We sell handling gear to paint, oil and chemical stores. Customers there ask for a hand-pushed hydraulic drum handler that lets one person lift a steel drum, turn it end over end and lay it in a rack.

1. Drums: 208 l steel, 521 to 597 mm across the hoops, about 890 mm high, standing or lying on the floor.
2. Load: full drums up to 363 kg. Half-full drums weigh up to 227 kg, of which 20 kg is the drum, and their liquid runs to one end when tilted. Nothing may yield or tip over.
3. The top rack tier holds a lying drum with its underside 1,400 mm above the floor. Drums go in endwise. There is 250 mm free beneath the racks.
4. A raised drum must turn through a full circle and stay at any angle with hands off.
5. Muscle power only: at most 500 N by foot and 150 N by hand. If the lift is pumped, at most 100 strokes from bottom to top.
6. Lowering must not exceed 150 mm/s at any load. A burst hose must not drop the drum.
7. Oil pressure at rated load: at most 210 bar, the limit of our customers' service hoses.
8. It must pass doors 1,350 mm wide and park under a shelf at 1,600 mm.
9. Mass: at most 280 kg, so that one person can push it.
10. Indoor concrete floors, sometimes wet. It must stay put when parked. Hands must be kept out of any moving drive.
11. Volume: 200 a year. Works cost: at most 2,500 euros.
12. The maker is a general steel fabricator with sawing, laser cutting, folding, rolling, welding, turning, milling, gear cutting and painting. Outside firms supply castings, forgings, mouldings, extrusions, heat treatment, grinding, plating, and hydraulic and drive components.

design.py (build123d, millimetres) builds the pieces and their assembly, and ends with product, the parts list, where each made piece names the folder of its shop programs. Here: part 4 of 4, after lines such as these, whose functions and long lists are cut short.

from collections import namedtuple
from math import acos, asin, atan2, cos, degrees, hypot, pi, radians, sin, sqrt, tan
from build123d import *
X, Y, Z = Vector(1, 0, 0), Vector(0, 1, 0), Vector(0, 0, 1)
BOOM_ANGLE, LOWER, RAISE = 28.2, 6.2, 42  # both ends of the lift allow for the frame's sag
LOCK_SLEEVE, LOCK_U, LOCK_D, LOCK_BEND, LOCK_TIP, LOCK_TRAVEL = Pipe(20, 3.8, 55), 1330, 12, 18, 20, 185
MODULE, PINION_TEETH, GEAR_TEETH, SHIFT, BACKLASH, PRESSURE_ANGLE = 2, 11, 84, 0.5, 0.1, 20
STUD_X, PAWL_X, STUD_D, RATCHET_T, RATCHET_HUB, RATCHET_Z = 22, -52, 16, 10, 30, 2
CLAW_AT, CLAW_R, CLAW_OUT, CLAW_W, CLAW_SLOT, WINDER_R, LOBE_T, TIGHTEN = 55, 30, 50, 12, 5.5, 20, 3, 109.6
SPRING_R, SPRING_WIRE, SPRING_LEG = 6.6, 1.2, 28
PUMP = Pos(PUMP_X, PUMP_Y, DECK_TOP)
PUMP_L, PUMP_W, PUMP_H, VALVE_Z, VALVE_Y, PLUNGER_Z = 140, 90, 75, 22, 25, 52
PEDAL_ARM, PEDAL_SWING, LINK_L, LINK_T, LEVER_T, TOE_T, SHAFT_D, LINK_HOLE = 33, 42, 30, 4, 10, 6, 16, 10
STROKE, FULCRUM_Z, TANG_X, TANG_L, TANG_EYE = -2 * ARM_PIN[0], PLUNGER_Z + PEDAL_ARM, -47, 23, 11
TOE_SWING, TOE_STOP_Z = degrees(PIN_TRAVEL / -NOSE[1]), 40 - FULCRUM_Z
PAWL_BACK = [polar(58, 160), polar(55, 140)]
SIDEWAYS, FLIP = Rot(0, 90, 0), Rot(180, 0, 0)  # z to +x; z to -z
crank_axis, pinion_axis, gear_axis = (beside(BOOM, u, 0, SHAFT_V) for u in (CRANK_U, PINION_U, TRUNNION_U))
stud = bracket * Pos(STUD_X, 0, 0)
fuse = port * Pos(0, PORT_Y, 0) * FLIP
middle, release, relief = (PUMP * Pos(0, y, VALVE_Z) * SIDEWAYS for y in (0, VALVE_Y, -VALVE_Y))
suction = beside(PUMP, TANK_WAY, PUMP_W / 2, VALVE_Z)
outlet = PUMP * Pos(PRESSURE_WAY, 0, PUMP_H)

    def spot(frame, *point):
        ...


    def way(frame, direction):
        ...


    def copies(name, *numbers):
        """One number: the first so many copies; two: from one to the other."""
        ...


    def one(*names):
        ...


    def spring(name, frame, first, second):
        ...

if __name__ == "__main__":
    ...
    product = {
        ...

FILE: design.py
        # Oil couples the plunger to the rod: 4.8 cm3 and 4.2 mm a stroke, 85 strokes in all. No couple says so
        "couples": [{"follows": "pinion", "drive": "crank", "between": one("Large sprocket", "Small sprocket"), "belt": "Roller chain-1"},
                    {"follows": "cradle", "drive": "pinion", "ratio": -PINION_TEETH / GEAR_TEETH, "between": one("Gear", "Pinion shaft")}],
        "followers": [{"joint": "pawl", "between": one("Pawl", "Ratchet"), "toward": -1},
                      {"joint": "release pin", "between": one("Release pin", "Toe lever"), "toward": -1},
                      {"joint": "release ball", "between": one("Release ball", "Release pin"), "toward": -1}],
        "stops": [{"joint": "lift", "at": -LOWER, "between": one("Rod", "Barrel base")}, {"joint": "lift", "at": RAISE, "between": one("Stop ring", "Gland")},
                  {"joint": "pedal", "at": 0, "between": one("Pedal lever", "Pump body")}, {"joint": "pedal", "at": PEDAL_SWING, "between": one("Plunger", "Pump body")},
                  {"joint": "toe lever", "at": TOE_SWING, "between": one("Toe lever", "Pump body")},
                  {"joint": "ratchet", "at": TIGHTEN, "between": one("Ratchet", "Pawl screw")},
                  {"joint": "lock", "at": LOCK_TRAVEL, "between": one("Lock stop pin", "Lock sleeve")}],
        "springs": [spring("inlet", middle, "inlet ball", "outlet ball"), spring("outlet", middle, "outlet ball", "base"),
                    spring("release", release, "release ball", "base"), spring("relief", relief, "base", "relief ball"),
                    spring("plunger", PUMP * Pos(Z * PLUNGER_Z) * SIDEWAYS, "plunger", "base"), spring("pin", release, "release pin", "base"),
                    spring("brake", crank_axis, "crank", "crank"),
                    {"copy": "Pawl spring-1", "from": ["ratchet plate", spot(stud, PAWL_X + SPRING_R, -SPRING_LEG, -2)],
                     "to": ["pawl", spot(stud, *(Vector(PAWL_BACK[0]) + PAWL_BACK[1]) / 2 + Z * 4)]}],
        "cables": [{"d": 11, "finish": "black rubber", "through": [  # the pressure hose
            ["base", spot(outlet, 45, 0, 16), way(outlet, X)], ["base", [410, 70, 345], [0.6, 0, 0.8]], ["base", [455, 60, 500], [0, 0, 1]],
            ["barrel", spot(fuse, 0, 0, 72), way(fuse, -Z)]]}],
        "carries": [{"on": copies("Post", 2), "newtons": 3560}],  # the drum's hoops bear on the pads and the chain, with its weight between the posts
        "show": [{"move": {"ratchet": 60}, "seconds": 0.6},
                 *[step for lift in (12, 24, 36) for step in ({"move": {"pedal": PEDAL_SWING, "lift": lift}, "seconds": 0.5}, {"move": {"pedal": 0}, "seconds": 0.3})],
                 {"move": {"crank": -2520}, "seconds": 2.5, "steady": True}, {"move": {"toe lever": TOE_SWING}, "seconds": 0.2}, {"move": {"lift": 10}, "seconds": 1}],
        "spec": {"size": [2670, None, 1394], "grams": 246000,
                 "work": [{"drive": "crank", "by": "hand", "out": "cradle", "newtons": 445000},
                          {"drive": "rod", "by": "fluid", "out": "lift", "travel": LOWER + RAISE, "newtons": 6900000, "rated": 23600},
                          {"drive": "pedal", "by": "foot", "out": "plunger", "travel": STROKE, "newtons": 3700}],
                 "loads": [{"in": "Barrel-1", "bar": 207}, {"in": "Pump body-1", "bar": 207}, {"joint": "pedal", "newtons": 490}, {"joint": "crank", "newtons": 155}],
                 "flows": [{"of": "oil", "bar": 207, "in": spot(suction, 0, 0, -11), "out": spot(outlet, 0, 0, -14),
                            "open": {"inlet ball": 3, "outlet ball": 3}, "shut": {"inlet ball": 0, "outlet ball": 0}},
                           {"of": "oil", "bar": 207, "in": spot(outlet, 0, 0, -14), "out": spot(suction, 0, 0, -11),
                            "open": {"toe lever": TOE_SWING}, "shut": {"toe lever": 0}}]},
    }
